We need a small radio-controlled carrier for athletics meets that brings thrown hammers back from the field to the cage. Today somebody walks up to 80 m out and back for every round. An official at each end loads and unloads it by hand. It must take two men's hammers at once, rated 15 kg: heads from 95 to 130 mm, about 1.2 m long with wire and grip, and sometimes let go from 80 mm up. The wires mustn't drag. Top speed 15 km/h, and it should climb a 1 in 10 grass bank loaded. I want 30 round trips on a charge, and a battery change at the trackside without tools.

It works on grass, in rain, among people. From full speed with both hammers it should stop within 5 m on dry grass, and with the power off it should stay put on a 10 degree slope. Losing the radio signal must stop it, and so must anyone standing beside it, without kneeling. It has to clear a 25 mm hose and turn round in a 4 m wide space. For storage, keep it within 1000 mm long, 650 wide and 900 high, and under 20 kg empty so that two people lift it easily. It will nudge cage posts. The crowd watches it, so it should look like a little off-road car with somebody in it, and show an A3 print to each side.

We'll build about two a year. Middle price: decent parts, nothing exotic. We have a college workshop with welding, a wood shop, lathes and mills, a small foundry, sheet-metal gear and several kinds of printer, plus the usual outside firms for moulding, castings, gears, coatings, springs and electronics.

# The design

**What the field asks of it**

I budget 15 kg for the empty car, but adding up the pieces comes nearer 18 kg, so I size with 18 + 15 = 33 kg, or 324 N.

- Rolling on grass, at an assumed 0.1: 32 N. A 1 in 10 bank adds 32 N, so 64 N in all.
- Worst bump: 3 g, where the suspension reaches its stops. One wheel then carries 3 × 324 / 4 = 243 N.
- 15 km/h on 160 mm tyres is 500 rpm.

**Choosing the layout**

| Question | Chosen | Alternative, and why it loses |
|---|---|---|
| Turning | steered front wheels | Skid steering must scrub the tyres sideways: 0.7 × 324 × 0.57 / 2 = 65 N m, or 170 N forward on one side and 170 N back on the other. The two tyres of a side grip only 0.7 × 162 = 113 N, so it would hardly turn, and it tears turf. |
| Ground contact | double wishbones | On a stiff chassis a rear wheel lifts over uneven ground, and an open differential then loses both drive and brake. |
| Hammers | side by side, 144 mm apart | One behind the other adds 144 mm to 861 mm and breaks the length limit. |
| Reduction | two spur stages, motor across the car | One stage of 16:1 on the 14-tooth, module 1.25 pinion needs a 280 mm wheel. A lengthwise motor needs a bevel pair and its shimming. |

The nests sit 12 mm behind the middle of the 570 mm wheelbase, so loading hardly shifts the balance fore and aft. The price is sideways: one hammer moves the centre of mass 7.26 × 72 / 25.3 ≈ 20.7 mm off centre. With the 380 mm track and an estimated height of 200 mm, the car tips at (190 − 20.7) / 200 = 0.85 g. The receiver therefore mixes motor speed into the steering and holds cornering to 0.5 g.

**Holding a loose steel ball**

Each head sits on a 10 mm rubber seat with a 60 mm bore. A 130 mm head rolls out of that alone at 30 / 57.7 = 0.52 g, so three rings surround it: bores of 122, 132 and 132 mm. That head can sink 4.8 mm before it meets the tray's lips.

The wire snaps between a peg and a springy keeper on a gantry whose bar tops out at 768 mm. That keeps wire and grip off the ground.

The tray spans two rails of 15 × 15 × 1.5 tube, on two cross members. At 3 g about 146 N reaches each end of the front one, 144.5 mm outside its post: 21 N m. At the 5.5 mm hole, solid bar gives 21,100 / 356 = 59 MPa. Tube would stand near 110 MPa and need sleeves, so these two members are solid.

The posts pass the load to the chassis plate. At 3 g the front axle takes 211 N of it, 240 mm ahead of the front posts: 51 N m. Battery, frame, nests and the car's other parts between the axles bend the plate about as much as 5 kg more in the nests, by my estimate: 5 / 15 × 51 = 17 N m, so 68 N m in all. Beside the post holes and their countersinks a 4 mm plate would keep a section modulus of about 246 mm³, so alone it would see 68,000 / 246 = 276 MPa, above the 193 MPa yield of 5052-H32. The deck, tied to it by posts and pivot mounts, would have to share that. How much it takes I haven't worked out, so the plate is 6 mm thick: with about 557 mm³ it sees 68,000 / 557 = 122 MPa alone, for some 0.4 kg more.

**Drive and brake**

The motor gives 0.0136 N m/A. Through 15:60 and 14:56 at 90%, 30 A gives 5.9 N m, or 74 N at the tyres, against 64 N needed. At 70 A it gives about 13.5 N m, or 169 N. The governor holds 8,000 rpm, which is 500 rpm at the wheels and also the brake's rated speed.

The differential's tightest mesh is planet to planet. With 6.75 N m per output shared by two planets, each tooth carries 352 N on 5.2 mm of face, about 280 MPa at the root. That calls for hardened 42CrMo4.

A spring-applied brake sits on the motor's tail, where 0.4 N m becomes 6.4 N m at the wheels, or 80 N. That stops 33 kg from 15 km/h in 3.6 m if the tyres grip.

The wishbones are equal and parallel, and each half shaft has its joints the same 90 mm apart. It needs no sliding spline; 0.5 mm of float each way at the sun gear takes up tolerances.

**Suspension and steering**

Front springs are 6.1 N/mm and rear ones 9.8 N/mm. The wheel drops 16 mm until the damper is fully open, and rises 14 mm until a spacer inside the bump rubber stops it. The rear tyre's top is then at 174 mm, under a fender at 178 mm.

Turning both front wheels at rest takes about 2 × 0.7 × 81 N × 21 mm = 2.4 N m, with the 60 mm tyre width / √8 as the lever. The 4 N m servo gives 4 × 30/20 × 40.5/38 = 6.4 N m at stall through the bellcrank. The tyres stand 40 mm outside their kingpins; even if they couldn't roll, the lever would be 45 mm and the need 5.1 N m. A sprung saver horn takes kicks.

**Making two a year**

No piece may need a mould, die or casting pattern of its own; drilling jigs and simple bending forms are enough.

| Pieces | Material | Process and what it asks |
|---|---|---|
| Chassis plate, deck, tray, towers, rings | 5052 sheet | laser, some folded; bends no tighter inside than the sheet is thick |
| Gearbox halves, mounts, knuckles, carriers | 6061 | milled; gearbox seats and dowel holes in one set-up |
| Gears, shafts, axles | 42CrMo4 | turned, gears hobbed and hardened; room for the hob to run out |
| Hinge pins, kingpins | stainless 303 | turned, a clip groove at each end |
| Rails, uprights, cradle tubes | 6063 tube | sawn and drilled; sleeves at bolts, bonded plugs in bolted ends |
| Wishbones, rims, rear fenders, electrics box | PA12 | powder printed; wishbone pin holes drilled in line |
| Hood, front fenders, guards, sign panels | ASA, 2 mm | laser, bent hot where needed |
| Flaps, seats, battery pad | EPDM | cut from sheet |
| Bumper | 6061 tube, 20 × 2.5 | four bends in one plane |

Bought: motor, brake, servo, dampers, universal and ball joints, bearings, seals, tyres, battery, speed controller, radio and switchgear.

**Power, leads and stopping**

The 12.8 V, 12 Ah pack holds 154 Wh. A trip takes 32 N × 160 m at an assumed 50% efficiency, 2.8 Wh; thirty take 85 Wh. Relay and brake coils draw 0.8 A, 31 Wh in three hours.

Heavy leads are 6 mm². The thin ones to servo, brake, aerial and stop buttons run in clips under the deck, and no lead crosses a moving joint. Fuse, relay, receiver and power board sit in a gasketed box; motor, servo and speed controller are waterproof and stand outside.

A stop button stands on a shelf 440 mm up outside each upright; with one on the left alone, someone on the right would have to reach about 450 mm across the car. The two are in series, and either drops the relay, the brake coil and the 7.4 V supply together. The right one's lead follows the rail, above the guard that comes off for the battery.

A lost signal drops the relay and the brake coil too, through a failsafe output from the receiver to the power board. Without it the controller would brake electrically, but the spring brake would stay open while its coil is fed. The price is a hard stop at every dropout.

**Building and servicing it**

Close the gearbox round its shafts, screw it and the pivot mounts to the plate, then build the corners and steering. Bumper, posts and the wired deck follow, then frame, nests, gantry, fenders, sign and hood. Wheels, battery and guards go on last. The motor comes off by two screws behind plugs, with the gearbox shut, but only once the left rear fender is off: the brake on its tail has about 8 mm to the fender, and the pinion needs 16 mm to come out. For a battery, undo two thumb screws on the right guard, pull the plug and open two straps.

**Check against the brief**

| Target | Verdict |
|---|---|
| 15 kg, heads 95 to 130 mm | heads: met, as 130 mm passes the 132 mm bores and 95 mm spans the 60 mm seat. Load: to be tested over bumps; at 3 g the cross member sees 59 MPa, and the chassis plate 122 MPa without the deck's help |
| Wires off the ground | met at rest, with a hanging grip about 100 mm up; whether the keeper, which lets go at about 5 N, holds over bumps is to be tested |
| Head let go from 80 mm | not shown: stopping within 4.8 mm takes 7.26 × 9.81 × 84.8 / 4.8 = 1,260 N on average. On a stiff frame that puts 590 N on one end of the front cross member, or 240 MPa, about its yield. I still have to work out how far seat and frame give; the seat may have to be thicker before a drop test |
| 15 km/h; 1 in 10 bank | met by calculation: 8,000 rpm takes 11.4 of the 12.8 V, leaving 1.4 V for losses at some 13 A on the level; 74 N against 64 N |
| Stop in 5 m on dry grass | to be tested; 3.6 m leaves about 0.3 s for the brake to close, and needs a grip of about 0.6, since only the rear wheels brake. Wet grass will take longer |
| Hold 10 degrees, power off | met by calculation on dry grass: 80 / 324, over 14 degrees. Nose down, the rear tyres need a grip of about 0.4 at 10 degrees, so wet grass is to be tested |
| Stop on signal loss | to be tested at full speed and on a bank; the failsafe output drops the relay and lets the spring brake close |
| Stop by a bystander | met on both sides, with each button's top 440 + 74 = 514 mm up; to be tested with both buttons, standing |
| 25 mm hose | met: 44 mm under the kingpins, 38 mm under the straps at full bump; the rubber front flaps hang lower and fold |
| Turn in 4 m | met: about 3.1 m over the bumper, only up to 8.5 km/h |
| 1000 × 650 × 900 mm | met: 861 × about 575 × 776 |
| Under 20 kg | met by estimate, as the pieces add up to about 18 kg; to be weighed |
| 30 trips | to be tested: 116 of 154 Wh |
| Battery without tools | met: two thumb screws, one plug, two straps |
| Rain | to be tested |
| Nudging posts | to be tested |
| Among people | not shown: 33 kg at 15 km/h hits with about 290 J. That risk has to be assessed before release; the bumper may need padding |
| Car-like look, A3 each side | met: hood, two figures, two panels of 303 × 420; the screw heads cover up to 5 mm of the print's side edges |
| Middle price | not costed; quotes and workshop hours have yet to be added up |

Two more points stay open. The second hammer lowers the car by about 5 mm, which leaves 9 of the 14 mm of bump travel; if it bottoms too often in the bump test, it needs stiffer springs. The 60 A fuse allows the 70 A peak only briefly, so the length of those peaks has to be checked against the fuse's curve.

design.py (build123d, millimetres) builds the pieces and their assembly, and ends with product, the parts list, where each made piece names the folder of its shop programs. Its other words: bodies: what moves as one, the first standing still; joins: how the copies of a body hold; joints: a tree, each at 0 in the pose drawn; stops: copies that meet at the end of a range; loops: pins that close a linkage; couples: gears, screws, belts and cables; rolls: how it runs on the floor; springs: their two ends; cables: drawn only; order: each copy with the way it comes from, and how far; show: about six seconds of the product at work; along: threaded on before the wire is fixed; bends: pressed aside as the other moves; carries: the load of its use; yearly: how many are made in a year; spec: the ratings, loads, sizes and flows of such a product; drives: what moves each axis; tools: tool points with their payload; tolerances: datums, sizes and fits that matter, by piece. Part 1 of 4:

FILE: design.py
"""Radio-controlled hammer carrier for athletics meets: a 1/5-scale buggy chassis under a bolted aluminium frame.

x points forward, y to the left and z up; the origin is on the ground, midway between the axles.
"""
from math import acos, asin, atan2, cos, degrees, hypot, pi, radians, sin, tan

from build123d import *


# ---------------------------------------------------------------- wheels
WHEELBASE, TRACK = 570, 380
TYRE_D, TYRE_W, TREAD_DEPTH, TREAD_BLOCKS = 160, 60, 3, 20
AXLE_X, AXLE_Z, WHEEL_Y = WHEELBASE / 2, TYRE_D / 2, TRACK / 2
BEAD_D, BEAD_HALF, RIM_BORE, SPOKES = 107, 27, 93, 5
RING_D, RING_BORE, RING_T, RING_LIP, RING_PCD = 112, 90, 4, 6, 100
HEX_AF, HEX_H, HEX_BOSS, WEB_T = 24, 11, 4, 6  # 24 mm wheel hexagon of 1/5-scale cars
AXLE_D, AXLE_COLLAR, AXLE_THREAD = 12, 2, 20
HUB_BEARING = (12, 28, 8)  # 6001
SEAT_Y = 160  # inner face of the wheel bearings
HUB_FACE_Y = SEAT_Y + 2 * HUB_BEARING[2]
WEB_Y = HUB_FACE_Y + HEX_BOSS + HEX_H
DRIVE_PIN_Y = WEB_Y - 5
SLOT_W, SLOT_FLOOR = 4.1, DRIVE_PIN_Y - HUB_FACE_Y - 2.5  # the hexagon's slot for the drive pin
HUB_SIZE, CAP_T, CAP_PITCH, COLLAR_ROOM, COLLAR_DEPTH = 36, 2, 28, 22, 3

# ---------------------------------------------------------------- chassis and suspension
PLATE_Z, PLATE_T, PLATE_HALF, PLATE_WAIST = 54, 6, 55, 44
FLOOR_Z = PLATE_Z + PLATE_T
NOSE_X, NOSE_L, NOSE_ANGLE = 325, 35, 25
INNER_Y, OUTER_Y, KINGPIN_Y, DIFF_Z, PIVOT_HALF = 50, 138, 150, 100, 26  # equal, parallel wishbones
ARM_L = hypot(OUTER_Y - INNER_Y, DIFF_Z - AXLE_Z)
ARM_SLOPE = degrees(atan2(DIFF_Z - AXLE_Z, OUTER_Y - INNER_Y))
ARM_T, LUG_W, LUG_R, PIN_D, SIDE_PLAY = 13, 20, 7, 6, 0.2
LOWER_INNER_W, LOWER_OUTER_W, UPPER_W = 55, 40, 35
MOUNT_W, MOUNT_Y, MOUNT_T, MOUNT_TOP, MOUNT_FOOT_X, MOUNT_THREAD = 32, 32, 11, 164, 9, 11
MOUNT_MID = MOUNT_Y + MOUNT_T / 2
TOWER_T, TOWER_LOW, TOWER_TOP, TOWER_SCREW_Z, TOWER_THREAD = 4, 143, 177, (149, 159), 8
DAMPER_X, DAMPER_TOP, DAMPER_ON_ARM = 30, (56, 166), 68
DAMPER_OPEN, DAMPER_STROKE, DAMPER_BODY_L = 132, 30, 72  # 1/5-scale damper; its open length ends the droop
DAMPER_COLLAR, DAMPER_SEAT, DAMPER_SPIGOT, DAMPER_EYE_W = 32, 25, 3, 10
BUMP_RUBBER_D, BUMP_RUBBER_L = 15, 20  # 35 N/mm; it shares the second hammer with the spring, and the corners bottom at 3 g
TRAVEL_SPACER = (5.1, 8, 14.5)  # bore, diameter and length: inside the rubber, it ends the bump at 14 mm and spares the piston
SPRING_BORE, SPRING_FREE = 17.6, 77  # still seated at full droop
FRONT_SPRING, REAR_SPRING = (2.5, 8), (2.8, 7.5)  # wire and coils: 6.1 and 9.8 N/mm, for the ride height with one hammer
STUD_HEX, STUD_L, STUD_THREAD = 10, 12, 9.5  # the damper's upper stud
JOURNAL_D = PIN_D - 0.02
PIN_HOLE = PIN_D + 0.03  # reamed: hinge pins and kingpins slide in by hand
CLIP_D, CLIP_W, CLIP_LAND = 5, 0.75, 3  # groove for a DIN 6799 5 clip
GRIP = {4: 3.98}  # a reamed hole that holds an m6 pin
ARM_BOSS_X = DAMPER_X - DAMPER_EYE_W / 2 - SIDE_PLAY

# ---------------------------------------------------------------- steering
STEER_ARM, STEER_ARM_ANGLE, STEER_ARM_T = 42, 15.5, 8  # Ackermann arms
STEER_BALL = (-STEER_ARM * cos(radians(STEER_ARM_ANGLE)), -STEER_ARM * sin(radians(STEER_ARM_ANGLE)))
KNUCKLE_H, YOKE_GAP, YOKE_WEB = 35.8, 38, 9.5
CRANK_X, CRANK_Z, CRANK_T, CRANK_HUB_H = 208, 111, 6, 17.8
CRANK_ARM, CRANK_SPREAD, CRANK_INPUT, HORN_R, BALL_H = 38, 10, 30, 20, 9
SERVO_SIZE, SERVO_HOLES, SERVO_SHAFT_X = (66, 30, 48), (75, 18), 17  # 1/5-scale servo
SERVO_X, SERVO_Y, SERVO_POST_H, SERVO_TRAVEL = 113, CRANK_INPUT - HORN_R, 36, 45
BUSH_D, BUSH_L = 8, 8  # flanged plain bush 6 x 8 x 8

# ---------------------------------------------------------------- drive: 15:60 and 14:56 into a spur differential, 16:1
PINION, SPUR = (1, 15, 0.3), (1, 60, -0.3)  # module, teeth, shift
LAY_PINION, FINAL = (1.25, 14, 0.4), (1.25, 56, -0.4)
SUN, PLANET = (0.8, 24, 0), (0.8, 17, 0)
BACKLASH, ROOT_R, TIGHT = 0.06, 0.8, 0.009  # TIGHT: oversize of an m5 bearing seat
LAY_X = FINAL[0] * (FINAL[1] + LAY_PINION[1]) / 2  # ahead of the rear axle
MOTOR_X = LAY_X + SPUR[0] * (SPUR[1] + PINION[1]) / 2
PLANET_R = SUN[0] * (SUN[1] + PLANET[1]) / 2
PLANET_HALF = degrees(asin(PLANET[0] * PLANET[1] / 2 / PLANET_R))
PLANET_ANGLES = [a + s * PLANET_HALF for a in (0, 180) for s in (1, -1)]
DIFF_ROOM, CASE_D, CASE_TO, FINAL_W = 11.2, 54, 14.7, 10
SUN_FLOAT = 0.5  # each way: it takes up the tolerances along the half shaft
SUN_FROM, SUN_TO, PLANET_FROM, PLANET_TO = 3.3, DIFF_ROOM - SUN_FLOAT, -2.6, 11
CASE_SCREW_R, CASE_SCREW_ANGLES, CASE_HEAD, CASE_THREAD = 20.5, (72, 108, 252, 288), 4.2, 12
SUN_ROOM, PLANET_ROOM, PLANET_BORE, SMALL_ROOT_R = 27, 16.6, 4.03, 0.5
SUN_JOURNAL, SUN_HOLE, SUN_BUSH, SUN_SEAL = 7.98, 9, (10, 12), (12, 3)  # bush and lip seal: diameter and length
SPUR_HUB_Y, SPUR_Y, SPUR_W, SPUR_BORE = 7.5, 15.5, 8, 10
SPUR_PIN_Y = (SPUR_HUB_Y + SPUR_Y) / 2
BOX_HALF, BOX_ROOM, BOX_THREAD, DOWEL_DEPTH, OUTPUT_HOLE, LAY_RELIEF = 31, 24, 11, 10, 20, 12.5
GEAR_ROOMS = [(0, 37), (LAY_X, 32), (MOTOR_X, 19.5)]  # place and radius
BOX_SCREWS = [(-29, -33), (-32, 31), (27, 33), (27, -33), (100, -30), (100, 20)]
BOX_DOWELS, BOX_FEET, BOX_FOOT_Y = [(66, 30), (68, -32)], (-37.5, 85), 15
DOWEL_SLIP, DOWEL_POSITION = 4.03, 0.02  # the right half slides onto the m6 dowels; their holes' zone in both halves
DIFF_BEARING, LAY_BEARING, END_PLAY = (15, 24, 5), (8, 16, 5), 0.1  # 6802 and 688
MOTOR_D, MOTOR_L, MOTOR_SHAFT, MOTOR_PILOT, MOTOR_HOLES, PINION_SCREW_Y = 42, 74, 5, 19, 30, 26.5
ACCESS_D = 8  # plugged holes through which the motor's screws go in
BRAKE_L, BRAKE_PCD, BRAKE_HUB_L = 24, 34, 11  # on the motor's tail
JOINT_D, JOINT_HALF, JOINT_BORE, JOINT_PIN = 16, 20, 8, 14  # universal joint DIN 808, 8 x 16 x 40
JOINT_REACH = 9.5  # from a joint's centre to the end of the shaft in it
JOINT_HOLE = 3  # reamed: a screw pin slides through it

# ---------------------------------------------------------------- frame
TUBE, TUBE_WALL, SIGN_BAR = 15, 1.5, 10
SLEEVE_D, SLEEVE_HOLE = 8, 8.1  # a bonded sleeve keeps each bolt from crushing its tube
PLUG_W, PLUG_L, PLUG_FLANGE = 11.8, 15, 2  # a tapped plug is bonded into each tube's end that takes a bolt; its flange sets the depth
PRINT_PLAY = 0.6  # of a printed piece over a tube
RAIL_Y, RAIL_Z, RAIL_REAR, RAIL_FRONT = 172.5, 195, -444, 92
RAIL_TOP, FRAME_W = RAIL_Z + TUBE, 2 * RAIL_Y + TUBE
CROSS_Z = RAIL_Z - TUBE
CROSS_X = REAR_X, UPRIGHT_X, FRONT_X = (-410, -123, 45)
TAIL_X = REAR_X - TUBE / 2
SHEET_T = 2
DECK_Z = CROSS_Z - SHEET_T
POST_D, POST_Y, HOOD_POST_Y = 14, 28, 46
SERVO_POST_D, STAY_D, POST_THREAD = 8, 12, {4: 11, 5: 14}  # depth of each thread
TOP_Z, PEG_Y, PEG_L, PEG_BASE, PEG_ROOT, PEG_TIP, PEG_DROOP = 753, 150, 66, 10, 14, 10, 8
KEEPER_D, KEEPER_LINE = 4.5, [(14, 0), (14, 38), (8.5, 44), (14, 56)]  # a springy arm beside each peg: across and along it
BRACKET, BRACKET_T, BRACKET_HOLE = 30, 3, 21
CRADLE_Z, CRADLE_FRONT, CRADLE_CROSS_X = 300, 72, (-95, 62)  # both cross tubes stand clear of the rings' bore
GUSSET_L, GUSSET_W = 50, 45
REFLECTOR, REFLECTOR_X = (40, 12, 3), -330
BLOCK_SIZE, BLOCK_ROOF = (30, 24, 35), 5
CUP_X, CUP_Y, CUP_RIM, CUP_RING_T, CUP_BOLT = -12, 72, 10, 4, (32, 140)
CUP_RINGS = [(243, 61), (261, 66), (279, 66)]  # height and inside radius: heads of 95 to 130 pass
TRAY_T, TRAY_HALF, TRAY_LIP, TRAY_LIP_R, TRAY_HOLE = 3, 48, 19, 6, 52
TRAY_BOLT_X = (CUP_X - 30, CUP_X + 30)
TRAY_TOP = RAIL_TOP + TRAY_T
SEAT_SIZE, SEAT_BORE, SEAT_T = (82, 100), 60, 10  # it carries every head clear of the tray's floor and lips
HAMMER_D, HAMMER_L, WIRE_D = 120, 1200, 3  # men's hammer, 7.26 kg
HAMMER_Z = TRAY_TOP + SEAT_T + ((HAMMER_D / 2) ** 2 - (SEAT_BORE / 2) ** 2) ** 0.5

# ---------------------------------------------------------------- sign
SIGN_W, SIGN_H, SIGN_RIM, SIGN_LEAN, SIGN_X = 297, 420, 3, 22, -296.5  # it takes an A3 print
SIGN_BAR_Z, SIGN_BOLT_X = 229, (REAR_X, -343, -175)
LEG_PITCH = SIGN_W + 2 * SIGN_RIM - SIGN_BAR
LEG_FOOT, LEG_L, TIE_AT, APEX_AT = 10, 450, 360, 430
PANEL_FROM, PANEL_HOLES = 9, (20, 215, 418)  # up the leg from its foot bolt
TIE_L, SIGN_THREAD = 110, 12

# ---------------------------------------------------------------- body
FENDER_AXIS, FENDER_IN, FENDER_CROWN, FENDER_OUT, FENDER_FALL, FENDER_SKIRT = (-270, 100), 140, 205, 240, 12, 30
FLAP_LOW, FLAP_SCREW_Y, FLAP_RIVET_Y, STRIP_W = 76, (-140, -70, 70, 140), (-225, -75, 75, 225), 12
HOOD_BAR_X, HOOD_BAR_T, HOOD_HALF = 186, 6, 218
HOOD_Z = CROSS_Z + HOOD_BAR_T
HOOD_REAR, HOOD_CREASE, HOOD_NOSE, NOTCH_X, NOTCH_HALF, HOOD_SCREW_Y = 178, 270, 394, 245, 68, 70
WING_Y, WING_W, WING_BOLT = 170, 116, 38
WING_LINE = [(194, DECK_Z), (130, DECK_Z), (64, 117), (64, 97)]  # underside of a front fender
WING_FLAP, WING_FLAP_Z, WING_CROWN_R = (96, 84), 105, 50
BUMPER_D, BUMPER_X, BUMPER_Z, BUMPER_R = 20, 388, 170, 80
BUMPER_WALL, STAY_Y, STAY_SADDLE = 2.5, MOUNT_MID, 2  # this wall bears its screws without sleeves
BUMPER_LEGS, BUMPER_TURNS = (135, 105, 62), (21, 22)
HOOD_FALL = degrees(atan2(HOOD_Z - BUMPER_Z, BUMPER_X - HOOD_CREASE) - asin(BUMPER_D / 2 / hypot(HOOD_Z - BUMPER_Z, BUMPER_X - HOOD_CREASE)))
GUARD_X, GUARD_L, GUARD_Y = -57, 230, 106
GUARD_LINE = [(41, FLOOR_Z), (PLATE_HALF, FLOOR_Z), (GUARD_Y, 99), (GUARD_Y, 172)]
GUARD_LUG_W, GUARD_LUG_L, GUARD_SCREW_Z = 12, 24, 160  # two thumb screws hold each guard
GUARD_LUG_Y, GUARD_SCREW_X = GUARD_Y - SHEET_T - GUARD_LUG_W / 2, FRONT_X - GUARD_X
CREW_X, CREW_Y, BUST_H, NECK_D, HELMET_D, HELMET_Z, BUST_SCREW_X = 128, 42, 50, 24, 60, 259, 12

# ---------------------------------------------------------------- electrics
BATTERY, BATTERY_R, BATTERY_X = (140, 70, 109), 5, (UPRIGHT_X + FRONT_X) / 2  # it comes out to the right without tools
PAD = (130, 60)
BATTERY_Z = FLOOR_Z + SHEET_T
STRAP_W, STRAP_T, STRAP_SLOT = 20, 1.5, (24, 4)
STRAP_X = (BATTERY_X - 40, BATTERY_X + 40)
XT90, XT90_PITCH, XT90_DEPTH, XT90_Z = (22, 11, 28), 11, 8, 140  # the battery's two-pole plug
DECK_HALF, COCKPIT_HALF, PRONG_W = 130, GUARD_Y, 15
DECK_WINDOWS = [((BATTERY_X, 0), 140, 60), ((-348, 92), 100, 50)]  # middle, length and width
CLIP_X, CLIP_Y, REAR_CLIP, CLIP_Z, CLIP_RISE = (-90, -10, 70), 81, (-180, 60), (260, 350), 14  # the leads under the deck and up the uprights
LINK_CLIP_Y, RAIL_CLIP_X = -90, -150  # the lead to the right stop button; it passes above the guard
LOOM_Z = DECK_Z - CLIP_RISE
SHELF, SHELF_T, SHELF_L, SHELF_Z, SHELF_SCREWS, GLAND_D = 50, 3, 48, 440, (22, 42), 12  # a stop button stands outside each upright
HOUSING, HOUSING_AT, HOUSING_WALL, HOUSING_R = (260, 164, 54), (-264, -34), 2, 8  # the rainproof box of the electrics
COLUMN_D, COLUMN_X, COLUMN_Y = 10, (110, 0, -110), HOUSING[1] / 2 + 7  # the lid's screws stand outside the gasket
LID_HOLE = 4.8  # ISO 273 coarse for M4, since lid and box are both printed
GASKET_T, GASKET_ROOM, GASKET_OUT, GASKET_IN, LID_SKIRT = 3, 2, 1, 5, 10  # the foam is squeezed by a third
PLUS_Y, MINUS_Y, STUD_H = -13, 7, 22  # the two lines of the heavy leads
FUSE_AT, RELAY_AT, EARTH_AT = (-222, PLUS_Y), (-320, MINUS_Y), (-193, MINUS_Y)
ESC_AT, RECEIVER_AT, BOARD_AT = (-246, 93), (-205, -80), (-290, -80)
FUSE_SCREW, RELAY_SCREW, EARTH_SCREW, ESC_SCREW, SWITCH_SCREW, CHARGE_SCREW, STOP_SCREW = 18, 10, 9, 20, 19, 13, 16  # from each unit's middle
UNIT_SCREWS = [(x + s * half, y) for (x, y), half in ((FUSE_AT, FUSE_SCREW), (RELAY_AT, RELAY_SCREW), (EARTH_AT, EARTH_SCREW), (ESC_AT, ESC_SCREW)) for s in (-1, 1)]
SWITCH_Y, SWITCH_D, CHARGE_Y, CHARGE_D, PANEL_Z = (PLUS_Y + MINUS_Y) / 2, 30, -70, 18, 210  # in the box's rear wall
GROMMET_AT, GROMMET_HOLE = (-198, ESC_AT[1]), 32
FLOOR_ENTRIES, WALL_ENTRY_X, ENTRY_WAYS = [(-157, SWITCH_Y), (-157, -70)], -236, [(-3, -10), (-3, 10), (9, 0)]  # sealed, for three leads each
POWER, STUD_Z = 5.5, CROSS_Z + STUD_H
BOARD_SIZE, BOARD_HOLES, BOARD_T, BOARD_R, BOARD_LIFT = (80, 60), (72, 52), 1.6, 2, 14  # each spacer takes an M3 x 8 from both ends
BOARD_PLUGS = {"J1": (-22, 23), "J2": (-33, -4), "J3": (8, 23), "J4": (33, 10), "J5": (33, -10), "J6": (24, 23)}
BOARD_LAMP, LIGHT_PIPE_D, LIGHT_PIPE_L = (-8, 19), 5, 40  # the lamp shows through the lid
AERIAL_L = 290

PITCH = {3: 0.5, 4: 0.7, 5: 0.8, 12: 1.75}
CLEAR, HEAD_BORE = {3: 3.4, 4: 4.5, 5: 5.5}, 7.5  # clearance holes; counterbore for an M4 cap screw
LEAD_IN, HEAD_CONE = 0.5, 2.24  # an ISO 10642 head is 2.24 d across
PILOT, INSERT_D, INSERT_L = 2.3, 5, 8  # holes for a 2.9 tapping screw and for an M4 heat-set insert
X, Y, Z, NX, NY, NZ = (1, 0, 0), (0, 1, 0), (0, 0, 1), (-1, 0, 0), (0, -1, 0), (0, 0, -1)
BOTH = (1, -1)
ON_BASE = (Align.CENTER, Align.CENTER, Align.MIN)


# ================================================================ features
def toward(at, way):
    """A place whose z axis points along way."""
    return Location(Plane(origin=at, z_dir=way))


def polar(r, angle):
    return r * cos(radians(angle)), r * sin(radians(angle))


def grid(x, y):
    return [(sx * x, sy * y) for sx in BOTH for sy in BOTH]


def mirrored(half):
    """An outline from its half on the +y side."""
    return [*half, *[(p[0], -p[1], *p[2:]) for p in reversed(half)]]


def rounds(d, length, way, *starts, mode=Mode.ADD):
    with Locations(*[toward(start, way) for start in starts]):
        Cylinder(d / 2, length, align=ON_BASE, mode=mode)


def holes(d, depth, way, *mouths):
    rounds(d, depth, way, *mouths, mode=Mode.SUBTRACT)


def tapped(d, depth, way, *mouths):
    """Blind threads; the core hole runs four pitches deeper."""
    holes(d, depth, way, *mouths)
    holes(d - PITCH[d], depth + 4 * PITCH[d], way, *mouths)


def sunk(d, across, way, *mouths):
    """90 degree countersinks and lead-ins."""
    with Locations(*[toward(mouth, way) for mouth in mouths]):
        Cone(across / 2, d / 2, (across - d) / 2, align=ON_BASE, mode=Mode.SUBTRACT)


def seat(d, depth, way, *mouths):
    holes(d, depth, way, *mouths)
    sunk(d, d + 2 * LEAD_IN, way, *mouths)


def pin_holes(length, way, *mouths):
    """Through holes for hinge pins, led in at both ends."""
    seat(PIN_HOLE, length, way, *mouths)
    sunk(PIN_HOLE, PIN_HOLE + 2 * LEAD_IN, -Vector(way), *[Vector(mouth) + Vector(way) * length for mouth in mouths])


def insert_holes(way, *mouths):
    holes(INSERT_D, INSERT_L, way, *mouths)
    holes(4.2, INSERT_L + 4, way, *mouths)


def block(size, at=(0, 0, 0), mode=Mode.ADD):
    with Locations(at):
        Box(*size, align=ON_BASE, mode=mode)


def outline(*corners):
    """A polygon; a corner's third number is its radius."""
    points, rounded = [Vector(*c[:2]) for c in corners], []
    for k, corner in enumerate(corners):
        here, r = points[k], corner[2] if len(corner) > 2 else 0
        back, on = (points[k - 1] - here).normalized(), (points[(k + 1) % len(points)] - here).normalized()
        half = acos(max(-1, back.dot(on))) / 2
        rounded.append([here + back * (r / tan(half)), here + (back + on).normalized() * (r / sin(half) - r), here + on * (r / tan(half))] if r else [here])
    arcs = [Edge.make_three_point_arc(*c) for c in rounded if len(c) == 3]
    lines = [Edge.make_line(a[-1], b[0]) for a, b in zip(rounded, [*rounded[1:], rounded[0]]) if (a[-1] - b[0]).length > 1e-6]
    return Face(Wire(arcs + lines))


def prism(sketch, plane, start, end, mode=Mode.ADD):
    extrude(plane.offset(start) * sketch, amount=end - start, dir=plane.z_dir, mode=mode)


def turned(*profile, mode=Mode.ADD):
    """Revolves a profile of (radius, z) about z."""
    revolve(Plane.XZ * outline(*profile), Axis.Z, mode=mode)


def hexagon(across, start, end, mode=Mode.ADD):
    prism(outline(*[polar(across / 3 ** 0.5, 60 * k) for k in range(6)]), Plane.XY, start, end, mode)


def bent_section(t, bends, line):
    """Section of a sheet whose one face follows line; the metal lies left of it. bends lists the inside radii."""
    heads = [atan2(b[1] - a[1], b[0] - a[0]) for a, b in zip(line, line[1:])]
    near, far = [], []
    for (x, y), r, before, after in zip(line, [0, *bends, 0], [heads[0], *heads], [*heads, heads[-1]]):
        turn = (after - before + pi) % (2 * pi) - pi
        reach, mid = t / cos(turn / 2), before + turn / 2
        radii = [(), ()] if turn == 0 else [(r + t,), (r,)] if turn > 0 else [(r,), (r + t,)]
        near.append((x, y, *radii[0]))
        far.append((x - reach * sin(mid), y + reach * cos(mid), *radii[1]))
    return outline(*near, *reversed(far))


def tip_radius(gear):
    module, count, shift = gear
    return module * (count / 2 + 1 + shift)


def teeth(gear):
    """Involute spur teeth of 20 degrees, one of them on +x."""
    module, count, shift = gear
    pitch, tip, alpha = module * count / 2, tip_radius(gear), radians(20)
    base, root = pitch * cos(alpha), tip - 2.25 * module
    involute = lambda a: tan(a) - a
    half = lambda r: degrees((pi / 2 + 2 * shift * tan(alpha) - BACKLASH / module) / count + involute(alpha) - involute(acos(min(base / r, 1))))
    low = root + 0.35 * module
    flank = [(root, half(low) + degrees(0.2 * module / root)), *[(r, half(r)) for r in (low, (low + tip) / 2, tip)]]
    edges = []
    for k in range(count):
        up, down = [[polar(r, 360 * k / count + s * a) for r, a in flank] for s in (-1, 1)]
        edges += [Edge.make_line(*up[:2]), Edge.make_three_point_arc(*up[1:]), Edge.make_line(up[3], down[3]),
                  Edge.make_three_point_arc(*down[:0:-1]), Edge.make_line(down[1], down[0]),
                  Edge.make_line(down[0], polar(root, 360 * (k + 1) / count - flank[0][1]))]
    return Face(Wire(edges))


def meshed(first, angle, second, bearing):
    """The angle at which the second gear meshes, if it lies at that bearing from the first."""
    return bearing + 180 - 180 / second[1] + (bearing - angle) * first[1] / second[1]


def damper_foot(lift=0):
    y, z = polar(DAMPER_ON_ARM, lift - ARM_SLOPE)
    return INNER_Y + y, DIFF_Z - PIVOT_HALF + z


def damper_length(lift=0):
    y, z = damper_foot(lift)
    return hypot(DAMPER_TOP[0] - y, DAMPER_TOP[1] - z)


def arm_lift(length):
    """The wishbones' angle above the ride height, at that length of the damper."""
    y, z = DAMPER_TOP[0] - INNER_Y, DAMPER_TOP[1] - DIFF_Z + PIVOT_HALF
    return ARM_SLOPE + degrees(atan2(z, y) - acos((y * y + z * z + DAMPER_ON_ARM ** 2 - length ** 2) / (2 * hypot(y, z) * DAMPER_ON_ARM)))


ARM_DROOP = -arm_lift(DAMPER_OPEN)
ARM_BUMP = arm_lift(DAMPER_BODY_L + TRAVEL_SPACER[2] + DAMPER_SPIGOT + DAMPER_SEAT)
SPRING_L = damper_length() - DAMPER_COLLAR - DAMPER_SEAT


# ================================================================ standard parts
def make_cap_screw(d, length):
    head, key = {3: (5.5, 2.5), 4: (7, 3), 5: (8.5, 4)}[d]
    with BuildPart() as screw:
        turned((0, -length), (0.4 * d, -length), (d / 2, 0.1 * d - length), (d / 2, 0), (head / 2, 0), (head / 2, 0.9 * d), (head / 2 - 0.1 * d, d), (0, d))
        hexagon(key, 0.45 * d, d, Mode.SUBTRACT)
    return screw.part


def make_button_screw(d, length):
    head, key = {3: (5.7, 2), 4: (7.6, 2.5), 5: (9.5, 3)}[d]
    with BuildPart() as screw:
        turned((0, -length), (0.4 * d, -length), (d / 2, 0.1 * d - length), (d / 2, 0), (head / 2, 0), (head / 2, 0.1 * d), (0.38 * head, 0.38 * d), (0.21 * head, 0.55 * d), (0, 0.55 * d))
        hexagon(key, 0.15 * d, d, Mode.SUBTRACT)
    return screw.part


def make_flat_screw(d, length):
    with BuildPart() as screw:
        turned((0, -length), (0.4 * d, -length), (d / 2, 0.1 * d - length), (d / 2, -0.62 * d), (HEAD_CONE * d / 2, 0), (0, 0))
        hexagon({4: 2.5, 5: 3}[d], -0.44 * d, 0, Mode.SUBTRACT)
    return screw.part


def make_tapping_screw(d=2.9, length=13):
    with BuildPart() as screw:
        turned((0, -length), (0.3, -length), (d / 2, 2.3 - length), (d / 2, 0), (2.75, 0), (2.75, 1.4), (1.8, 2.4), (0, 2.4))
        for size in ((2.8, 0.7, 2), (0.7, 2.8, 2)):
            block(size, (0, 0, 1.2), Mode.SUBTRACT)
    return screw.part


def make_set_screw(d=3, length=4):
    with BuildPart() as screw:
        turned((0, -length), (d / 2 - 0.35, -length), (d / 2, 0.35 - length), (d / 2, 0), (0, 0))
        hexagon(d / 2, -1.5, 0, Mode.SUBTRACT)
    return screw.part


def make_screw_pin():
    """z = 0 is the middle of its joint; the head is threaded M4."""
    r, head, end = JOINT_HOLE / 2 - 0.01, JOINT_BORE / 2, JOINT_D / 2
    with BuildPart() as pin:
        turned((0, -end), (r - 0.3, -end), (r, 0.3 - end), (r, head), (2, head), (2, end), (0, end))
        hexagon(2, end - 2.5, end, Mode.SUBTRACT)
    return pin.part


def make_thumb_screw(d=4, length=10):
    with BuildPart() as screw:
        turned((0, -length), (0.4 * d, -length), (d / 2, 0.1 * d - length), (d / 2, 0), (d, 0), (d, 6), (2 * d, 6, 0.5), (2 * d, 9.5, 1), (0, 9.5))
        holes(2, 4, Z, *[(*polar(2 * d + 0.3, 30 * k + 15), 5.8) for k in range(12)])
    return screw.part


def make_lock_nut(d):
    across, metal, high = {3: (5.5, 2.4, 4), 4: (7, 3.2, 5), 5: (8, 4.7, 6.2)}[d]
    with BuildPart() as nut:
        hexagon(across, 0, metal)
        turned((0, metal), (0.47 * across, metal), (0.4 * across, high), (0, high))
        holes(d, high, Z, (0, 0, 0))
    return nut.part


def make_thin_nut(high=2.5):
    with BuildPart() as nut:
        hexagon(8, 0, high)
        holes(5, high, Z, (0, 0, 0))
    return nut.part


def make_wheel_nut():
    with BuildPart() as nut:
        hexagon(19, 0, 10)
        turned((0, 0), (12, 0), (12, 1.5), (9, 3), (0, 3))
        holes(AXLE_D, 10, Z, (0, 0, 0))
    return nut.part


def make_dowel(d, length, start=0):
    with BuildPart() as pin:
        end, c = start + length, 0.1 * d
        turned((0, start), (d / 2 - c, start), (d / 2, start + c), (d / 2, end - c), (d / 2 - c, end), (0, end))
    return pin.part


def make_sleeve(bore, d, length, start=0):
    with BuildPart() as sleeve:
        turned((bore / 2, start), (d / 2, start), (d / 2, start + length), (bore / 2, start + length))
    return sleeve.part


def make_bearing(size):
    """Inner and outer ring, each with its corner of 0.3."""
    (bore, d, width), c = size, 0.3
    split = bore / 2 + 0.16 * (d - bore)
    with BuildPart() as inner:
        turned((bore / 2, c), (bore / 2 + c, 0), (split, 0), (split, width), (bore / 2 + c, width), (bore / 2, width - c))
    with BuildPart() as outer:
        turned((split + 0.05, 0), (d / 2 - c, 0), (d / 2, c), (d / 2, width - c), (d / 2 - c, width), (split + 0.05, width))
    return inner.part, outer.part


def make_bush():
    with BuildPart() as bush:
        turned((3.02, 0), (6, 0), (6, 1), (BUSH_D / 2, 1), (BUSH_D / 2, BUSH_L), (3.02, BUSH_L))
    return bush.part


def make_sun_bush():
    d, length = SUN_BUSH
    bore, r = JOINT_BORE / 2 + 0.01, d / 2 + 0.02
    with BuildPart() as bush:
        turned((bore, 0), (r - 0.3, 0), (r, 0.6), (r, length), (bore, length))
    return bush.part


def make_lip_seal():
    d, width = SUN_SEAL
    lip, r = JOINT_BORE / 2 - 0.1, d / 2 + 0.1
    with BuildPart() as seal:
        turned((lip, 1), (lip + 0.6, 0), (r - 0.4, 0), (r, 0.4), (r, width), (lip + 0.6, width))
    return seal.part


def make_e_clip():
    with BuildPart() as clip:
        turned((CLIP_D / 2, 0), (5.5, 0), (5.5, 0.7), (CLIP_D / 2, 0.7))
        block((6, 4.2, 1), (3, 0, 0), Mode.SUBTRACT)
    return clip.part


def make_insert():
    return make_sleeve(4, INSERT_D, INSERT_L, -INSERT_L)


def make_rivet(grip):
    with BuildPart() as rivet:
        turned((0, 1.8), (1.6, 1.3), (2.6, 0), (1.5, 0), (1.5, -grip), (2.6, -grip), (1.6, -grip - 1.3), (0, -grip - 1.8))
    return rivet.part


def make_hole_plug():
    with BuildPart() as plug:
        r = ACCESS_D / 2
        turned((0, 1.5), (r + 2, 1.5, 1), (r + 2, 0), (r + 0.2, 0), (r + 0.2, -5), (r - 0.5, -6), (r - 1.5, -6), (r - 1.5, 0), (0, 0))
    return plug.part


def make_cable_clip():
    with BuildPart() as clip:
        block((14, 14, CLIP_RISE + 4))
        block((14, 11, CLIP_RISE), (0, 0, 2.5), Mode.SUBTRACT)
    return clip.part


def make_square_cap():
    with BuildPart() as cap:
        block((TUBE, TUBE, 3))
        chamfer(cap.edges().group_by(Axis.Z)[-1], 1)
        block((TUBE - 2 * TUBE_WALL, TUBE - 2 * TUBE_WALL, 5), (0, 0, -5))
    return cap.part


def make_round_cap():
    with BuildPart() as cap:
        r = BUMPER_D / 2
        rib = r - BUMPER_WALL + 0.2
        turned((0, 4), (r, 4, 3), (r, 0), (rib, 0), (rib, -9), (rib - 1, -10), (rib - 2.2, -10), (rib - 2.2, 1), (0, 1))
    return cap.part


def make_grommet():
    with BuildPart() as grommet:
        r = GROMMET_HOLE / 2
        turned((r - 2, -2), (r + 3, -2), (r + 3, 0), (r, 0), (r, SHEET_T), (r + 3, SHEET_T), (r + 3, SHEET_T + 2), (r - 2, SHEET_T + 2))
    return grommet.part


def make_cable_entry():
    """A membrane closes round each lead."""
    with BuildPart() as entry:
        r = GROMMET_HOLE / 2
        turned((0, -2), (r, -2), (r + 1, 0), (r, 0), (r, SHEET_T), (r + 3, SHEET_T), (r + 3, SHEET_T + 2), (0, SHEET_T + 2))
        holes(POWER + 0.1, SHEET_T + 4, Z, *[(*p, -2) for p in ENTRY_WAYS])
    return entry.part


# ================================================================ wheels (z along the axle, outward; z = 0 in the middle of the tyre)
RING_SCREWS = [polar(RING_PCD / 2, 360 * (k + 0.5) / SPOKES) for k in range(SPOKES)]


def make_tyre():
    r, half = TYRE_D / 2, TYRE_W / 2
    with BuildPart() as tyre:
        turned(*mirrored([(BEAD_D / 2, BEAD_HALF), (RING_D / 2 + 1, BEAD_HALF), (RING_D / 2 + 4, half), (r, half, 11)]))
        for z in (-9, 9):
            turned((r - TREAD_DEPTH, z - 2), (r + 1, z - 2), (r + 1, z + 2), (r - TREAD_DEPTH, z + 2), mode=Mode.SUBTRACT)
        for z, width, stagger in ((-22, 26, 0), (0, 18, 0.5), (22, 26, 0)):
            with Locations((0, 0, z)), PolarLocations(r, TREAD_BLOCKS, 360 / TREAD_BLOCKS * stagger + 4.5):
                Box(2 * TREAD_DEPTH, 6, width, mode=Mode.SUBTRACT)
    return tyre.part


def make_rim():
    web, bead, bore = WEB_Y - WHEEL_Y, BEAD_D / 2, RIM_BORE / 2
    with BuildPart() as rim:
        turned((6.2, web - 9), (18, web - 9), (18, web), (bore, 12), (bead - 3, 8), (bead - 3, -TYRE_W / 2), (RING_D / 2, -TYRE_W / 2), (RING_D / 2, -BEAD_HALF),
               (bead, -BEAD_HALF), (bead, BEAD_HALF), (bore, BEAD_HALF), (bore, 19), (15, web + WEB_T), (6.2, web + WEB_T))
        window = outline((21, 0, 5), (43.5, -19.5, 3), (47, 0, 30), (43.5, 19.5, 3))
        for k in range(SPOKES):
            prism(Rot(0, 0, 360 * k / SPOKES) * window, Plane.XY, -5, 20, Mode.SUBTRACT)
        hexagon(HEX_AF + 0.3, web - 10, web, Mode.SUBTRACT)
        holes(PILOT, 11, NZ, *[(*p, BEAD_HALF) for p in RING_SCREWS])
    return rim.part


def make_bead_ring():
    r, bore, lip = RING_D / 2, RING_BORE / 2, RIM_BORE / 2 - 0.2
    with BuildPart() as ring:
        turned((bore, -RING_LIP), (lip - 0.4, -RING_LIP), (lip, 0.4 - RING_LIP), (lip, 0), (r, 0), (r, RING_T - 1.5), (r - 1.5, RING_T), (bore + 1.5, RING_T), (bore, RING_T - 1.5))
        holes(3.1, RING_T, Z, *[(*p, 0) for p in RING_SCREWS])
    return ring.part


def make_hex_hub():
    top = HEX_BOSS + HEX_H
    with BuildPart() as hub:
        rounds(16, HEX_BOSS, Z, (0, 0, 0))
        hexagon(HEX_AF, HEX_BOSS, top)
        holes(AXLE_D, top, Z, (0, 0, 0))
        block((2 * HEX_AF, SLOT_W, HEX_H), (0, 0, SLOT_FLOOR), Mode.SUBTRACT)
    return hub.part


def axle_profile():
    """From the collar outward; z = 0 is the collar's face. The thread is M12."""
    r, journal = AXLE_D / 2, WEB_Y - SEAT_Y
    end = journal + AXLE_THREAD
    return [(8, -AXLE_COLLAR), (8, 0), (r - 0.005, 0), (r - 0.005, journal - 1), (4.7, journal), (4.7, journal + 3), (r, journal + 4.3), (r, end - 1.3), (4.7, end), (0, end)]


def make_front_axle():
    with BuildPart() as axle:
        turned((0, -AXLE_COLLAR), *axle_profile())
        holes(GRIP[4], 20, X, (-10, 0, DRIVE_PIN_Y - SEAT_Y))
    return axle.part


def make_rear_axle():
    r, end = JOINT_BORE / 2 - 0.01, OUTER_Y + JOINT_REACH - SEAT_Y
    with BuildPart() as axle:
        turned((0, end), (r - LEAD_IN, end), (r, end + LEAD_IN), (r, -AXLE_COLLAR), *axle_profile())
        holes(GRIP[4], 20, X, (-10, 0, DRIVE_PIN_Y - SEAT_Y))
        holes(JOINT_HOLE, 20, X, (-10, 0, OUTER_Y + JOINT_PIN - SEAT_Y))
    return axle.part


# ================================================================ suspension (y outward; hub pieces have their origin on the kingpin line)
def hub_bore():
    """Seat of two wheel bearings, room for the axle's collar, and the cap's threads."""
    face = HUB_FACE_Y - KINGPIN_Y
    seat(HUB_BEARING[1], HUB_FACE_Y - SEAT_Y, NY, (0, face, 0))
    holes(COLLAR_ROOM, HUB_FACE_Y - SEAT_Y + COLLAR_DEPTH, NY, (0, face, 0))
    tapped(3, 8, NY, *[(x, face, z) for x, z in grid(CAP_PITCH / 2, CAP_PITCH / 2)])


def pivot_mouths(side):
    return [(side * LUG_W / 2, OUTER_Y - KINGPIN_Y, s * PIVOT_HALF) for s in BOTH]


def knuckle_body():
    """The corners of its nose meet the yoke at 34 degrees."""
    half, face = HUB_SIZE / 2, HUB_FACE_Y - KINGPIN_Y
    return outline((-half, face), (-half, 4), (-11, -4), (-4, -7.5), (4, -7.5), (11, -4), (half, 4), (half, face))


def knuckle_arm():
    half, face, (x, y) = HUB_SIZE / 2, HUB_FACE_Y - KINGPIN_Y, STEER_BALL
    return outline((-half, face), (x - 8.5, y, 5.5), (x, y - 8.5, 5.5), (-half, 4, 5.5), (-11, -4), (-11, face))


def make_knuckle():
    """Turned over, it serves the other side."""
    with BuildPart() as knuckle:
        prism(knuckle_body(), Plane.XY, -KNUCKLE_H / 2, KNUCKLE_H / 2)
        prism(knuckle_arm(), Plane.XY, -STEER_ARM_T / 2, STEER_ARM_T / 2)
        pin_holes(KNUCKLE_H, Z, (0, 0, -KNUCKLE_H / 2))
        holes(5, STEER_ARM_T, Z, (*STEER_BALL, -STEER_ARM_T / 2))
        hub_bore()
    return knuckle.part


UPRIGHT_HALF = PIVOT_HALF + LUG_R


def yoke_profile():
    return outline(*mirrored([(OUTER_Y - KINGPIN_Y - 8, UPRIGHT_HALF, 8), (7, UPRIGHT_HALF, 2)]))


def make_kingpin_yoke():
    with BuildPart() as yoke:
        prism(yoke_profile(), Plane.YZ, -LUG_W / 2, LUG_W / 2)
        block((LUG_W, 20, YOKE_GAP), (0, 10 - YOKE_WEB, -YOKE_GAP / 2), Mode.SUBTRACT)
        holes(BUSH_D, 2 * UPRIGHT_HALF, Z, (0, 0, -UPRIGHT_HALF))
        pin_holes(LUG_W, X, *pivot_mouths(-1))
    return yoke.part


def carrier_profile():
    eye, neck = OUTER_Y - KINGPIN_Y - LUG_R, PIVOT_HALF - LUG_R
    return outline(*mirrored([(HUB_FACE_Y - KINGPIN_Y, HUB_SIZE / 2), (-5, UPRIGHT_HALF, 7), (eye, UPRIGHT_HALF, LUG_R), (eye, neck, LUG_R), (SEAT_Y - KINGPIN_Y - COLLAR_DEPTH, neck, 5.5)]))


def make_hub_carrier():
    face, back = HUB_FACE_Y - KINGPIN_Y, SEAT_Y - KINGPIN_Y - COLLAR_DEPTH
    with BuildPart() as carrier:
        block((HUB_SIZE, face - back, HUB_SIZE), (0, (face + back) / 2, -HUB_SIZE / 2))
        prism(carrier_profile(), Plane.YZ, -LUG_W / 2, LUG_W / 2)
        pin_holes(LUG_W, X, *pivot_mouths(-1))
        hub_bore()
    return carrier.part


def make_bearing_cap():
    with BuildPart() as cap:
        prism(outline(*mirrored([(HUB_SIZE / 2, HUB_SIZE / 2, 3), (-HUB_SIZE / 2, HUB_SIZE / 2, 3)])), Plane.XY, 0, CAP_T)
        holes(23, CAP_T, Z, (0, 0, 0))
        holes(CLEAR[3], CAP_T, Z, *[(x, y, 0) for x, y in grid(CAP_PITCH / 2, CAP_PITCH / 2)])
    return cap.part


def mount_profile():
    face, nose, top = MOUNT_Y + MOUNT_T, INNER_Y + LUG_R, MOUNT_TOP - FLOOR_Z
    lugs = [[(face, z - LUG_R, 5.5), (nose, z - LUG_R, LUG_R), (nose, z + LUG_R, LUG_R), (face, z + LUG_R, 5.5)] for z in (DIFF_Z - FLOOR_Z - PIVOT_HALF, DIFF_Z - FLOOR_Z + PIVOT_HALF)]
    return outline((MOUNT_Y, 0), (face, 0), *lugs[0], *lugs[1], (face, top, 2), (MOUNT_Y, top, 2))


def make_pivot_mount():
    """Origin on the chassis plate, under the middle of the axle."""
    half, face, mid = MOUNT_W / 2, MOUNT_Y + MOUNT_T, DIFF_Z - FLOOR_Z
    low, high = mid - PIVOT_HALF, mid + PIVOT_HALF
    with BuildPart() as mount:
        prism(mount_profile(), Plane.YZ, -half, half)
        for s in BOTH:
            block((half, 20, 30), (s * (LUG_W + half) / 2, face + 10, high - 15), Mode.SUBTRACT)
        pin_holes(MOUNT_W, X, (-half, INNER_Y, low))
        pin_holes(LUG_W, X, (-LUG_W / 2, INNER_Y, high))
        holes(JOINT_D + 3, MOUNT_T, Y, (0, MOUNT_Y, mid))
        holes(CLEAR[4], MOUNT_W, X, (-half, INNER_Y - JOINT_PIN, mid))  # way in for the joint's screw pin
        tapped(5, 14, Z, *[(s * MOUNT_FOOT_X, MOUNT_MID, 0) for s in BOTH])
        tapped(4, MOUNT_THREAD, NZ, (0, MOUNT_MID, MOUNT_TOP - FLOOR_Z))
        for s in BOTH:
            tapped(4, TOWER_THREAD, (-s, 0, 0), *[(s * half, MOUNT_MID, z - FLOOR_Z) for z in TOWER_SCREW_Z])
    return mount.part


def make_shock_tower():
    """Lies in x (across the car) and y (height above the ground)."""
    ear, high = DAMPER_TOP
    half = [(44, TOWER_LOW, 3), (ear + 9, high - 6, 6), (ear + 9, TOWER_TOP, 7)]
    with BuildPart() as tower:
        prism(outline(*half, *[(-x, y, r) for x, y, r in reversed(half)]), Plane.XY, 0, TOWER_T)
        prism(outline((-24, 150, 4), (24, 150, 4), (24, 161, 4), (-24, 161, 4)), Plane.XY, 0, TOWER_T, Mode.SUBTRACT)
        holes(CLEAR[4], TOWER_T, Z, *[(s * MOUNT_MID, z, 0) for s in BOTH for z in TOWER_SCREW_Z])
        holes(CLEAR[5], TOWER_T, Z, *[(s * x, z, 0) for s in BOTH for x, z in (DAMPER_TOP, (STAY_Y, BUMPER_Z))])
    return tower.part


def wishbone(inner_w, inner_gap, outer_w, waist, window):
    """An arm along y with a fork at each end; waist lists the corners of its +x flank."""
    inner, outer, gap_in, gap_out = inner_w / 2, outer_w / 2, inner_gap / 2 + SIDE_PLAY, LUG_W / 2 + SIDE_PLAY
    side = [(gap_in, 13, 3), (gap_in, 0), (inner, 0), *waist, (outer, ARM_L), (gap_out, ARM_L), (gap_out, ARM_L - 15, 3)]
    flip = lambda corners: [*corners, *[(-c[0], *c[1:]) for c in reversed(corners)]]
    prism(outline(*flip(side)), Plane.XY, -ARM_T / 2, ARM_T / 2)
    prism(outline(*flip(window)), Plane.XY, -ARM_T / 2, ARM_T / 2, Mode.SUBTRACT)
    for y, edge, gap in ((0, inner, gap_in), (ARM_L, outer, gap_out)):
        rounds(ARM_T, edge - gap, X, (gap, y, 0), (-edge, y, 0))
        holes(PIN_D + 0.1, 2 * edge, X, (-edge, y, 0))


def make_lower_wishbone():
    with BuildPart() as arm:
        wishbone(LOWER_INNER_W, MOUNT_W, LOWER_OUTER_W, [(LOWER_INNER_W / 2, 14, 20), (LOWER_OUTER_W / 2, 44, 20)], [(15, 23, 4), (8, 57, 4)])
        rounds(ARM_T - 1, 2 * ARM_BOSS_X, X, (-ARM_BOSS_X, DAMPER_ON_ARM, 0))
        holes(PIN_D + 0.1, 2 * ARM_BOSS_X, X, (-ARM_BOSS_X, DAMPER_ON_ARM, 0))
    return arm.part


def make_upper_wishbone():
    with BuildPart() as arm:
        half = UPPER_W / 2
        wishbone(UPPER_W, LUG_W, UPPER_W, [(half, 18, 15), (11, 36, 15), (11, 54, 15), (half, 72, 15)], [(4, 24, 3), (4, 66, 3)])
    return arm.part


# Each pin's length between its two clips.
DAMPER_SPAN = DAMPER_EYE_W + 2 * ARM_BOSS_X + 3 * SIDE_PLAY
LOWER_INNER_SPAN, LOWER_OUTER_SPAN, UPPER_SPAN, KINGPIN_SPAN = [w + 2 * SIDE_PLAY for w in (LOWER_INNER_W, LOWER_OUTER_W, UPPER_W, 2 * UPRIGHT_HALF)]


def clipped_pin(span):
    """z = 0 is its middle."""
    r, clip, end = PIN_D / 2, span / 2, span / 2 + CLIP_LAND
    with BuildPart() as pin:
        turned(*mirrored([(0, end), (r - LEAD_IN, end), (r, end - LEAD_IN), (r, clip + CLIP_W), (CLIP_D / 2, clip + CLIP_W), (CLIP_D / 2, clip), (r, clip)]))
    return pin.part


def make_damper_pin():
    return clipped_pin(DAMPER_SPAN)


def make_lower_inner_pin():
    return clipped_pin(LOWER_INNER_SPAN)


def make_lower_outer_pin():
    return clipped_pin(LOWER_OUTER_SPAN)


def make_upper_pin():
    return clipped_pin(UPPER_SPAN)


def make_kingpin():
    return clipped_pin(KINGPIN_SPAN)


def clipped_journal(start, end):
    """Profile of a journal whose clip stands at end."""
    r, tip = JOURNAL_D / 2, end + CLIP_LAND
    return [(r, start), (r, end), (CLIP_D / 2, end), (CLIP_D / 2, end + CLIP_W), (r, end + CLIP_W), (r, tip - LEAD_IN), (r - LEAD_IN, tip), (0, tip)]


STUD_COLLAR = ARM_BOSS_X - MOUNT_W / 2 - TOWER_T
STUD_CLIP = STUD_COLLAR + DAMPER_EYE_W + 2 * SIDE_PLAY


def make_damper_stud():
    """z = 0 is the tower's face; the thread is M5."""
    with BuildPart() as stud:
        turned((0, -STUD_L), (1.9, -STUD_L), (2.5, 0.6 - STUD_L), (2.5, STUD_COLLAR), *clipped_journal(STUD_COLLAR, STUD_CLIP))
        hexagon(STUD_HEX, 0, STUD_COLLAR)
    return stud.part


PISTON = (72, 77)  # above the lower eye


def make_damper_body():
    """Hangs from its eye along -z."""
    top, bottom = PISTON[1] - DAMPER_OPEN + DAMPER_STROKE, PISTON[0] - DAMPER_OPEN
    with BuildPart() as body:
        turned((0, -3), (4, -3), (4, -10), (9, -12), (9, -20), (8, -20), (8, 4 - DAMPER_COLLAR), (12, 4 - DAMPER_COLLAR), (12, -DAMPER_COLLAR), (8, -DAMPER_COLLAR),
               (8, -DAMPER_BODY_L, 0.5), (2.55, -DAMPER_BODY_L), (2.55, bottom), (6, bottom), (6, top), (0, top))
        rounds(12, DAMPER_EYE_W, X, (-DAMPER_EYE_W / 2, 0, 0))
        holes(PIN_D + 0.05, DAMPER_EYE_W, X, (-DAMPER_EYE_W / 2, 0, 0))
    return body.part


def make_damper_rod():
    with BuildPart() as rod:
        turned((0, 14), (2.5, 14), (2.5, PISTON[0]), (5.95, PISTON[0]), (5.95, PISTON[1]), (0, PISTON[1]))
    return rod.part


def make_damper_foot():
    top = DAMPER_SEAT + DAMPER_SPIGOT
    with BuildPart() as foot:
        turned((0, 3), (4.5, 3), (4.5, DAMPER_SEAT - 6), (12, DAMPER_SEAT - 2), (12, DAMPER_SEAT), (8.5, DAMPER_SEAT), (8.5, top), (2.5, top), (2.5, 12), (0, 12))
        rounds(12, DAMPER_EYE_W, X, (-DAMPER_EYE_W / 2, 0, 0))
        holes(PIN_D + 0.05, DAMPER_EYE_W, X, (-DAMPER_EYE_W / 2, 0, 0))
    return foot.part


def make_travel_spacer():
    return make_sleeve(*TRAVEL_SPACER)


def make_bump_rubber():
    r, bore = BUMP_RUBBER_D / 2, TRAVEL_SPACER[1] / 2 - 0.1
    with BuildPart() as rubber:
        turned((bore, 0), (r, 0), (r, BUMP_RUBBER_L, 1.5), (bore, BUMP_RUBBER_L))
    return rubber.part


def make_front_spring():
    return make_sleeve(SPRING_BORE, SPRING_BORE + 2 * FRONT_SPRING[0], SPRING_L)


def make_rear_spring():
    return make_sleeve(SPRING_BORE, SPRING_BORE + 2 * REAR_SPRING[0], SPRING_L)


# ================================================================ drive (gears: z along the shaft, z = 0 on the car's middle plane)
def make_motor_pinion():
    with BuildPart() as pinion:
        prism(teeth(PINION), Plane.XY, SPUR_Y - 0.5, BOX_ROOM)
        rounds(12.8, 5, Z, (0, 0, BOX_ROOM))
        holes(MOTOR_SHAFT, 20, Z, (0, 0, 10))
        holes(3, 8, X, (0, 0, PINION_SCREW_Y))
    return pinion.part


def make_spur_wheel():
    with BuildPart() as wheel:
        prism(teeth(SPUR), Plane.XY, SPUR_Y, SPUR_Y + SPUR_W)
        turned((0, SPUR_HUB_Y), (10, SPUR_HUB_Y), (10, SPUR_Y, ROOT_R), (12, SPUR_Y), (12, SPUR_Y + 1), (0, SPUR_Y + 1))
        holes(SPUR_BORE, 20, Z, (0, 0, 5))
        holes(10, SPUR_W, Z, *[(*polar(18.5, 60 * k + 30), SPUR_Y) for k in range(6)])
        holes(GRIP[4], 20, X, (-10, 0, SPUR_PIN_Y))
    return wheel.part

LAY_TEETH = (-DIFF_ROOM - FINAL_W - 0.8, 0.7 - DIFF_ROOM)


def make_layshaft():
    r, end = (LAY_BEARING[0] + TIGHT) / 2, BOX_ROOM + LAY_BEARING[2]
    with BuildPart() as shaft:
        turned((0, -end), (r - LEAD_IN, -end), (r, LEAD_IN - end), (r, -BOX_ROOM), (5, -BOX_ROOM), (5, LAY_TEETH[0], ROOT_R), (7, LAY_TEETH[0]), (7, LAY_TEETH[1]), (6, LAY_TEETH[1], ROOT_R),
               (6, SPUR_HUB_Y), (SPUR_BORE / 2 - 0.01, SPUR_HUB_Y), (SPUR_BORE / 2 - 0.01, BOX_ROOM), (r, BOX_ROOM), (r, end - LEAD_IN), (r - LEAD_IN, end), (0, end))
        prism(teeth(LAY_PINION), Plane.XY, *LAY_TEETH)
        holes(4, 20, X, (-10, 0, SPUR_PIN_Y))
    return shaft.part


DIFF_END = BOX_ROOM + DIFF_BEARING[2]
SEAL_FROM = DIFF_END - SUN_SEAL[1]
BUSH_FROM = SEAL_FROM - 1 - SUN_BUSH[1]


def output_bore(s):
    """(radius, z) from the end of the hub on side s inward: the seats of the seal and of the bush, each with its lead-in."""
    seal, bush, c = SUN_SEAL[0] / 2, SUN_BUSH[0] / 2, 0.3
    return [(r, s * z) for r, z in ((seal + c, DIFF_END), (seal, DIFF_END - c), (seal, SEAL_FROM), (bush + c, SEAL_FROM), (bush, SEAL_FROM - c), (bush, BUSH_FROM), (SUN_HOLE / 2, BUSH_FROM))]


def diff_hub(s, start, pin_hole):
    """Journal of the differential's bearing, with the output's bore and the holes of the planets' pins."""
    r, end = (DIFF_BEARING[0] + TIGHT) / 2, DIFF_END
    turned(*[(x, s * z, *root) for x, z, *root in ((0, start - 1), (11, start - 1), (11, start), (8.75, start, ROOT_R), (8.75, BOX_ROOM), (r, BOX_ROOM), (r, end - LEAD_IN), (r - LEAD_IN, end), (0, end))])
    turned((0, s * end), *output_bore(s), (SUN_HOLE / 2, 0), (0, 0), mode=Mode.SUBTRACT)
    holes(pin_hole, 20, (0, 0, s), *[(*polar(PLANET_R, a), s * 5) for a in PLANET_ANGLES])


def make_final_gear():
    back = -DIFF_ROOM - FINAL_W
    with BuildPart() as gear:
        prism(teeth(FINAL), Plane.XY, back, -DIFF_ROOM)
        diff_hub(-1, -back, 4)
        screws = [(*polar(CASE_SCREW_R, a), back) for a in CASE_SCREW_ANGLES]
        holes(CLEAR[4], FINAL_W, Z, *screws)
        holes(HEAD_BORE, CASE_HEAD, Z, *screws)
    return gear.part


def make_diff_case():
    with BuildPart() as case:
        rounds(CASE_D, DIFF_ROOM + CASE_TO, Z, (0, 0, -DIFF_ROOM))
        diff_hub(1, CASE_TO, GRIP[4])
        holes(SUN_ROOM, 2 * DIFF_ROOM, Z, (0, 0, -DIFF_ROOM))
        holes(PLANET_ROOM, 2 * DIFF_ROOM, Z, *[(*polar(PLANET_R, a), -DIFF_ROOM) for a in PLANET_ANGLES])
        tapped(4, CASE_THREAD, Z, *[(*polar(CASE_SCREW_R, a), -DIFF_ROOM) for a in CASE_SCREW_ANGLES])
    return case.part


def make_sun_gear():
    r, end = SUN_JOURNAL / 2, INNER_Y - JOINT_REACH
    with BuildPart() as sun:
        turned((0, SUN_FLOAT), (6, SUN_FLOAT), (6, SUN_FROM, SMALL_ROOT_R), (7, SUN_FROM), (7, SUN_TO), (r, SUN_TO, SMALL_ROOT_R), (r, end - LEAD_IN), (r - LEAD_IN, end), (0, end))
        prism(teeth(SUN), Plane.XY, SUN_FROM, SUN_TO)
        holes(JOINT_HOLE, 20, X, (-10, 0, INNER_Y - JOINT_PIN))
    return sun.part


def make_planet():
    with BuildPart() as planet:
        turned((0, -PLANET_TO), (4.5, -PLANET_TO), (4.5, PLANET_FROM, SMALL_ROOT_R), (5.5, PLANET_FROM), (5.5, PLANET_TO), (0, PLANET_TO))
        prism(teeth(PLANET), Plane.XY, PLANET_FROM, PLANET_TO)
        holes(PLANET_BORE, 2 * PLANET_TO, Z, (0, 0, -PLANET_TO))
    return planet.part


MOTOR_SCREWS = [(MOTOR_X, s * MOTOR_HOLES / 2) for s in BOTH]
BRAKE_SCREWS = [polar(BRAKE_PCD / 2, 120 * k + 90) for k in range(3)]


def gearbox_half(s, dowel_hole):
    """The half on side s of the split plane; the origin is on the differential's axis."""
    way, low = (0, s, 0), FLOOR_Z - DIFF_Z
    ends = sorted((0, -s * BOX_HALF))
    prism(outline((-43, low, 2), (107, low, 2), (107, 26, 7), (68, -low, 20), (-43, -low, 14)), Plane.XZ, *ends)
    for x, r in GEAR_ROOMS:
        holes(2 * r, BOX_ROOM, way, (x, 0, 0))
    seat(DIFF_BEARING[1], DIFF_BEARING[2] + END_PLAY, way, (0, s * BOX_ROOM, 0))
    holes(OUTPUT_HOLE, BOX_HALF, way, (0, 0, 0))
    seat(LAY_BEARING[1], LAY_BEARING[2] + END_PLAY, way, (LAY_X, s * BOX_ROOM, 0))
    holes(LAY_RELIEF, LAY_BEARING[2] + 0.5, way, (LAY_X, s * BOX_ROOM, 0))
    holes(dowel_hole, DOWEL_DEPTH, way, *[(x, 0, z) for x, z in BOX_DOWELS])
    tapped(5, 14, Z, *[(x, s * BOX_FOOT_Y, low) for x in BOX_FEET])


def make_gearbox_left():
    with BuildPart() as half:
        gearbox_half(1, GRIP[4])
        tapped(4, BOX_THREAD, Y, *[(x, 0, z) for x, z in BOX_SCREWS])
        holes(MOTOR_PILOT, BOX_HALF, Y, (MOTOR_X, 0, 0))
        screws = [(x, BOX_ROOM, z) for x, z in MOTOR_SCREWS]
        holes(CLEAR[4], BOX_HALF - BOX_ROOM, Y, *screws)
        holes(HEAD_BORE, 3, Y, *screws)
    return half.part


def make_gearbox_right():
    with BuildPart() as half:
        gearbox_half(-1, DOWEL_SLIP)
        holes(ACCESS_D, BOX_HALF, NY, *[(x, 0, z) for x, z in MOTOR_SCREWS])
        screws = [(x, -BOX_HALF, z) for x, z in BOX_SCREWS]
        holes(CLEAR[4], BOX_HALF, Y, *screws)
        holes(HEAD_BORE, 5, Y, *screws)
    return half.part
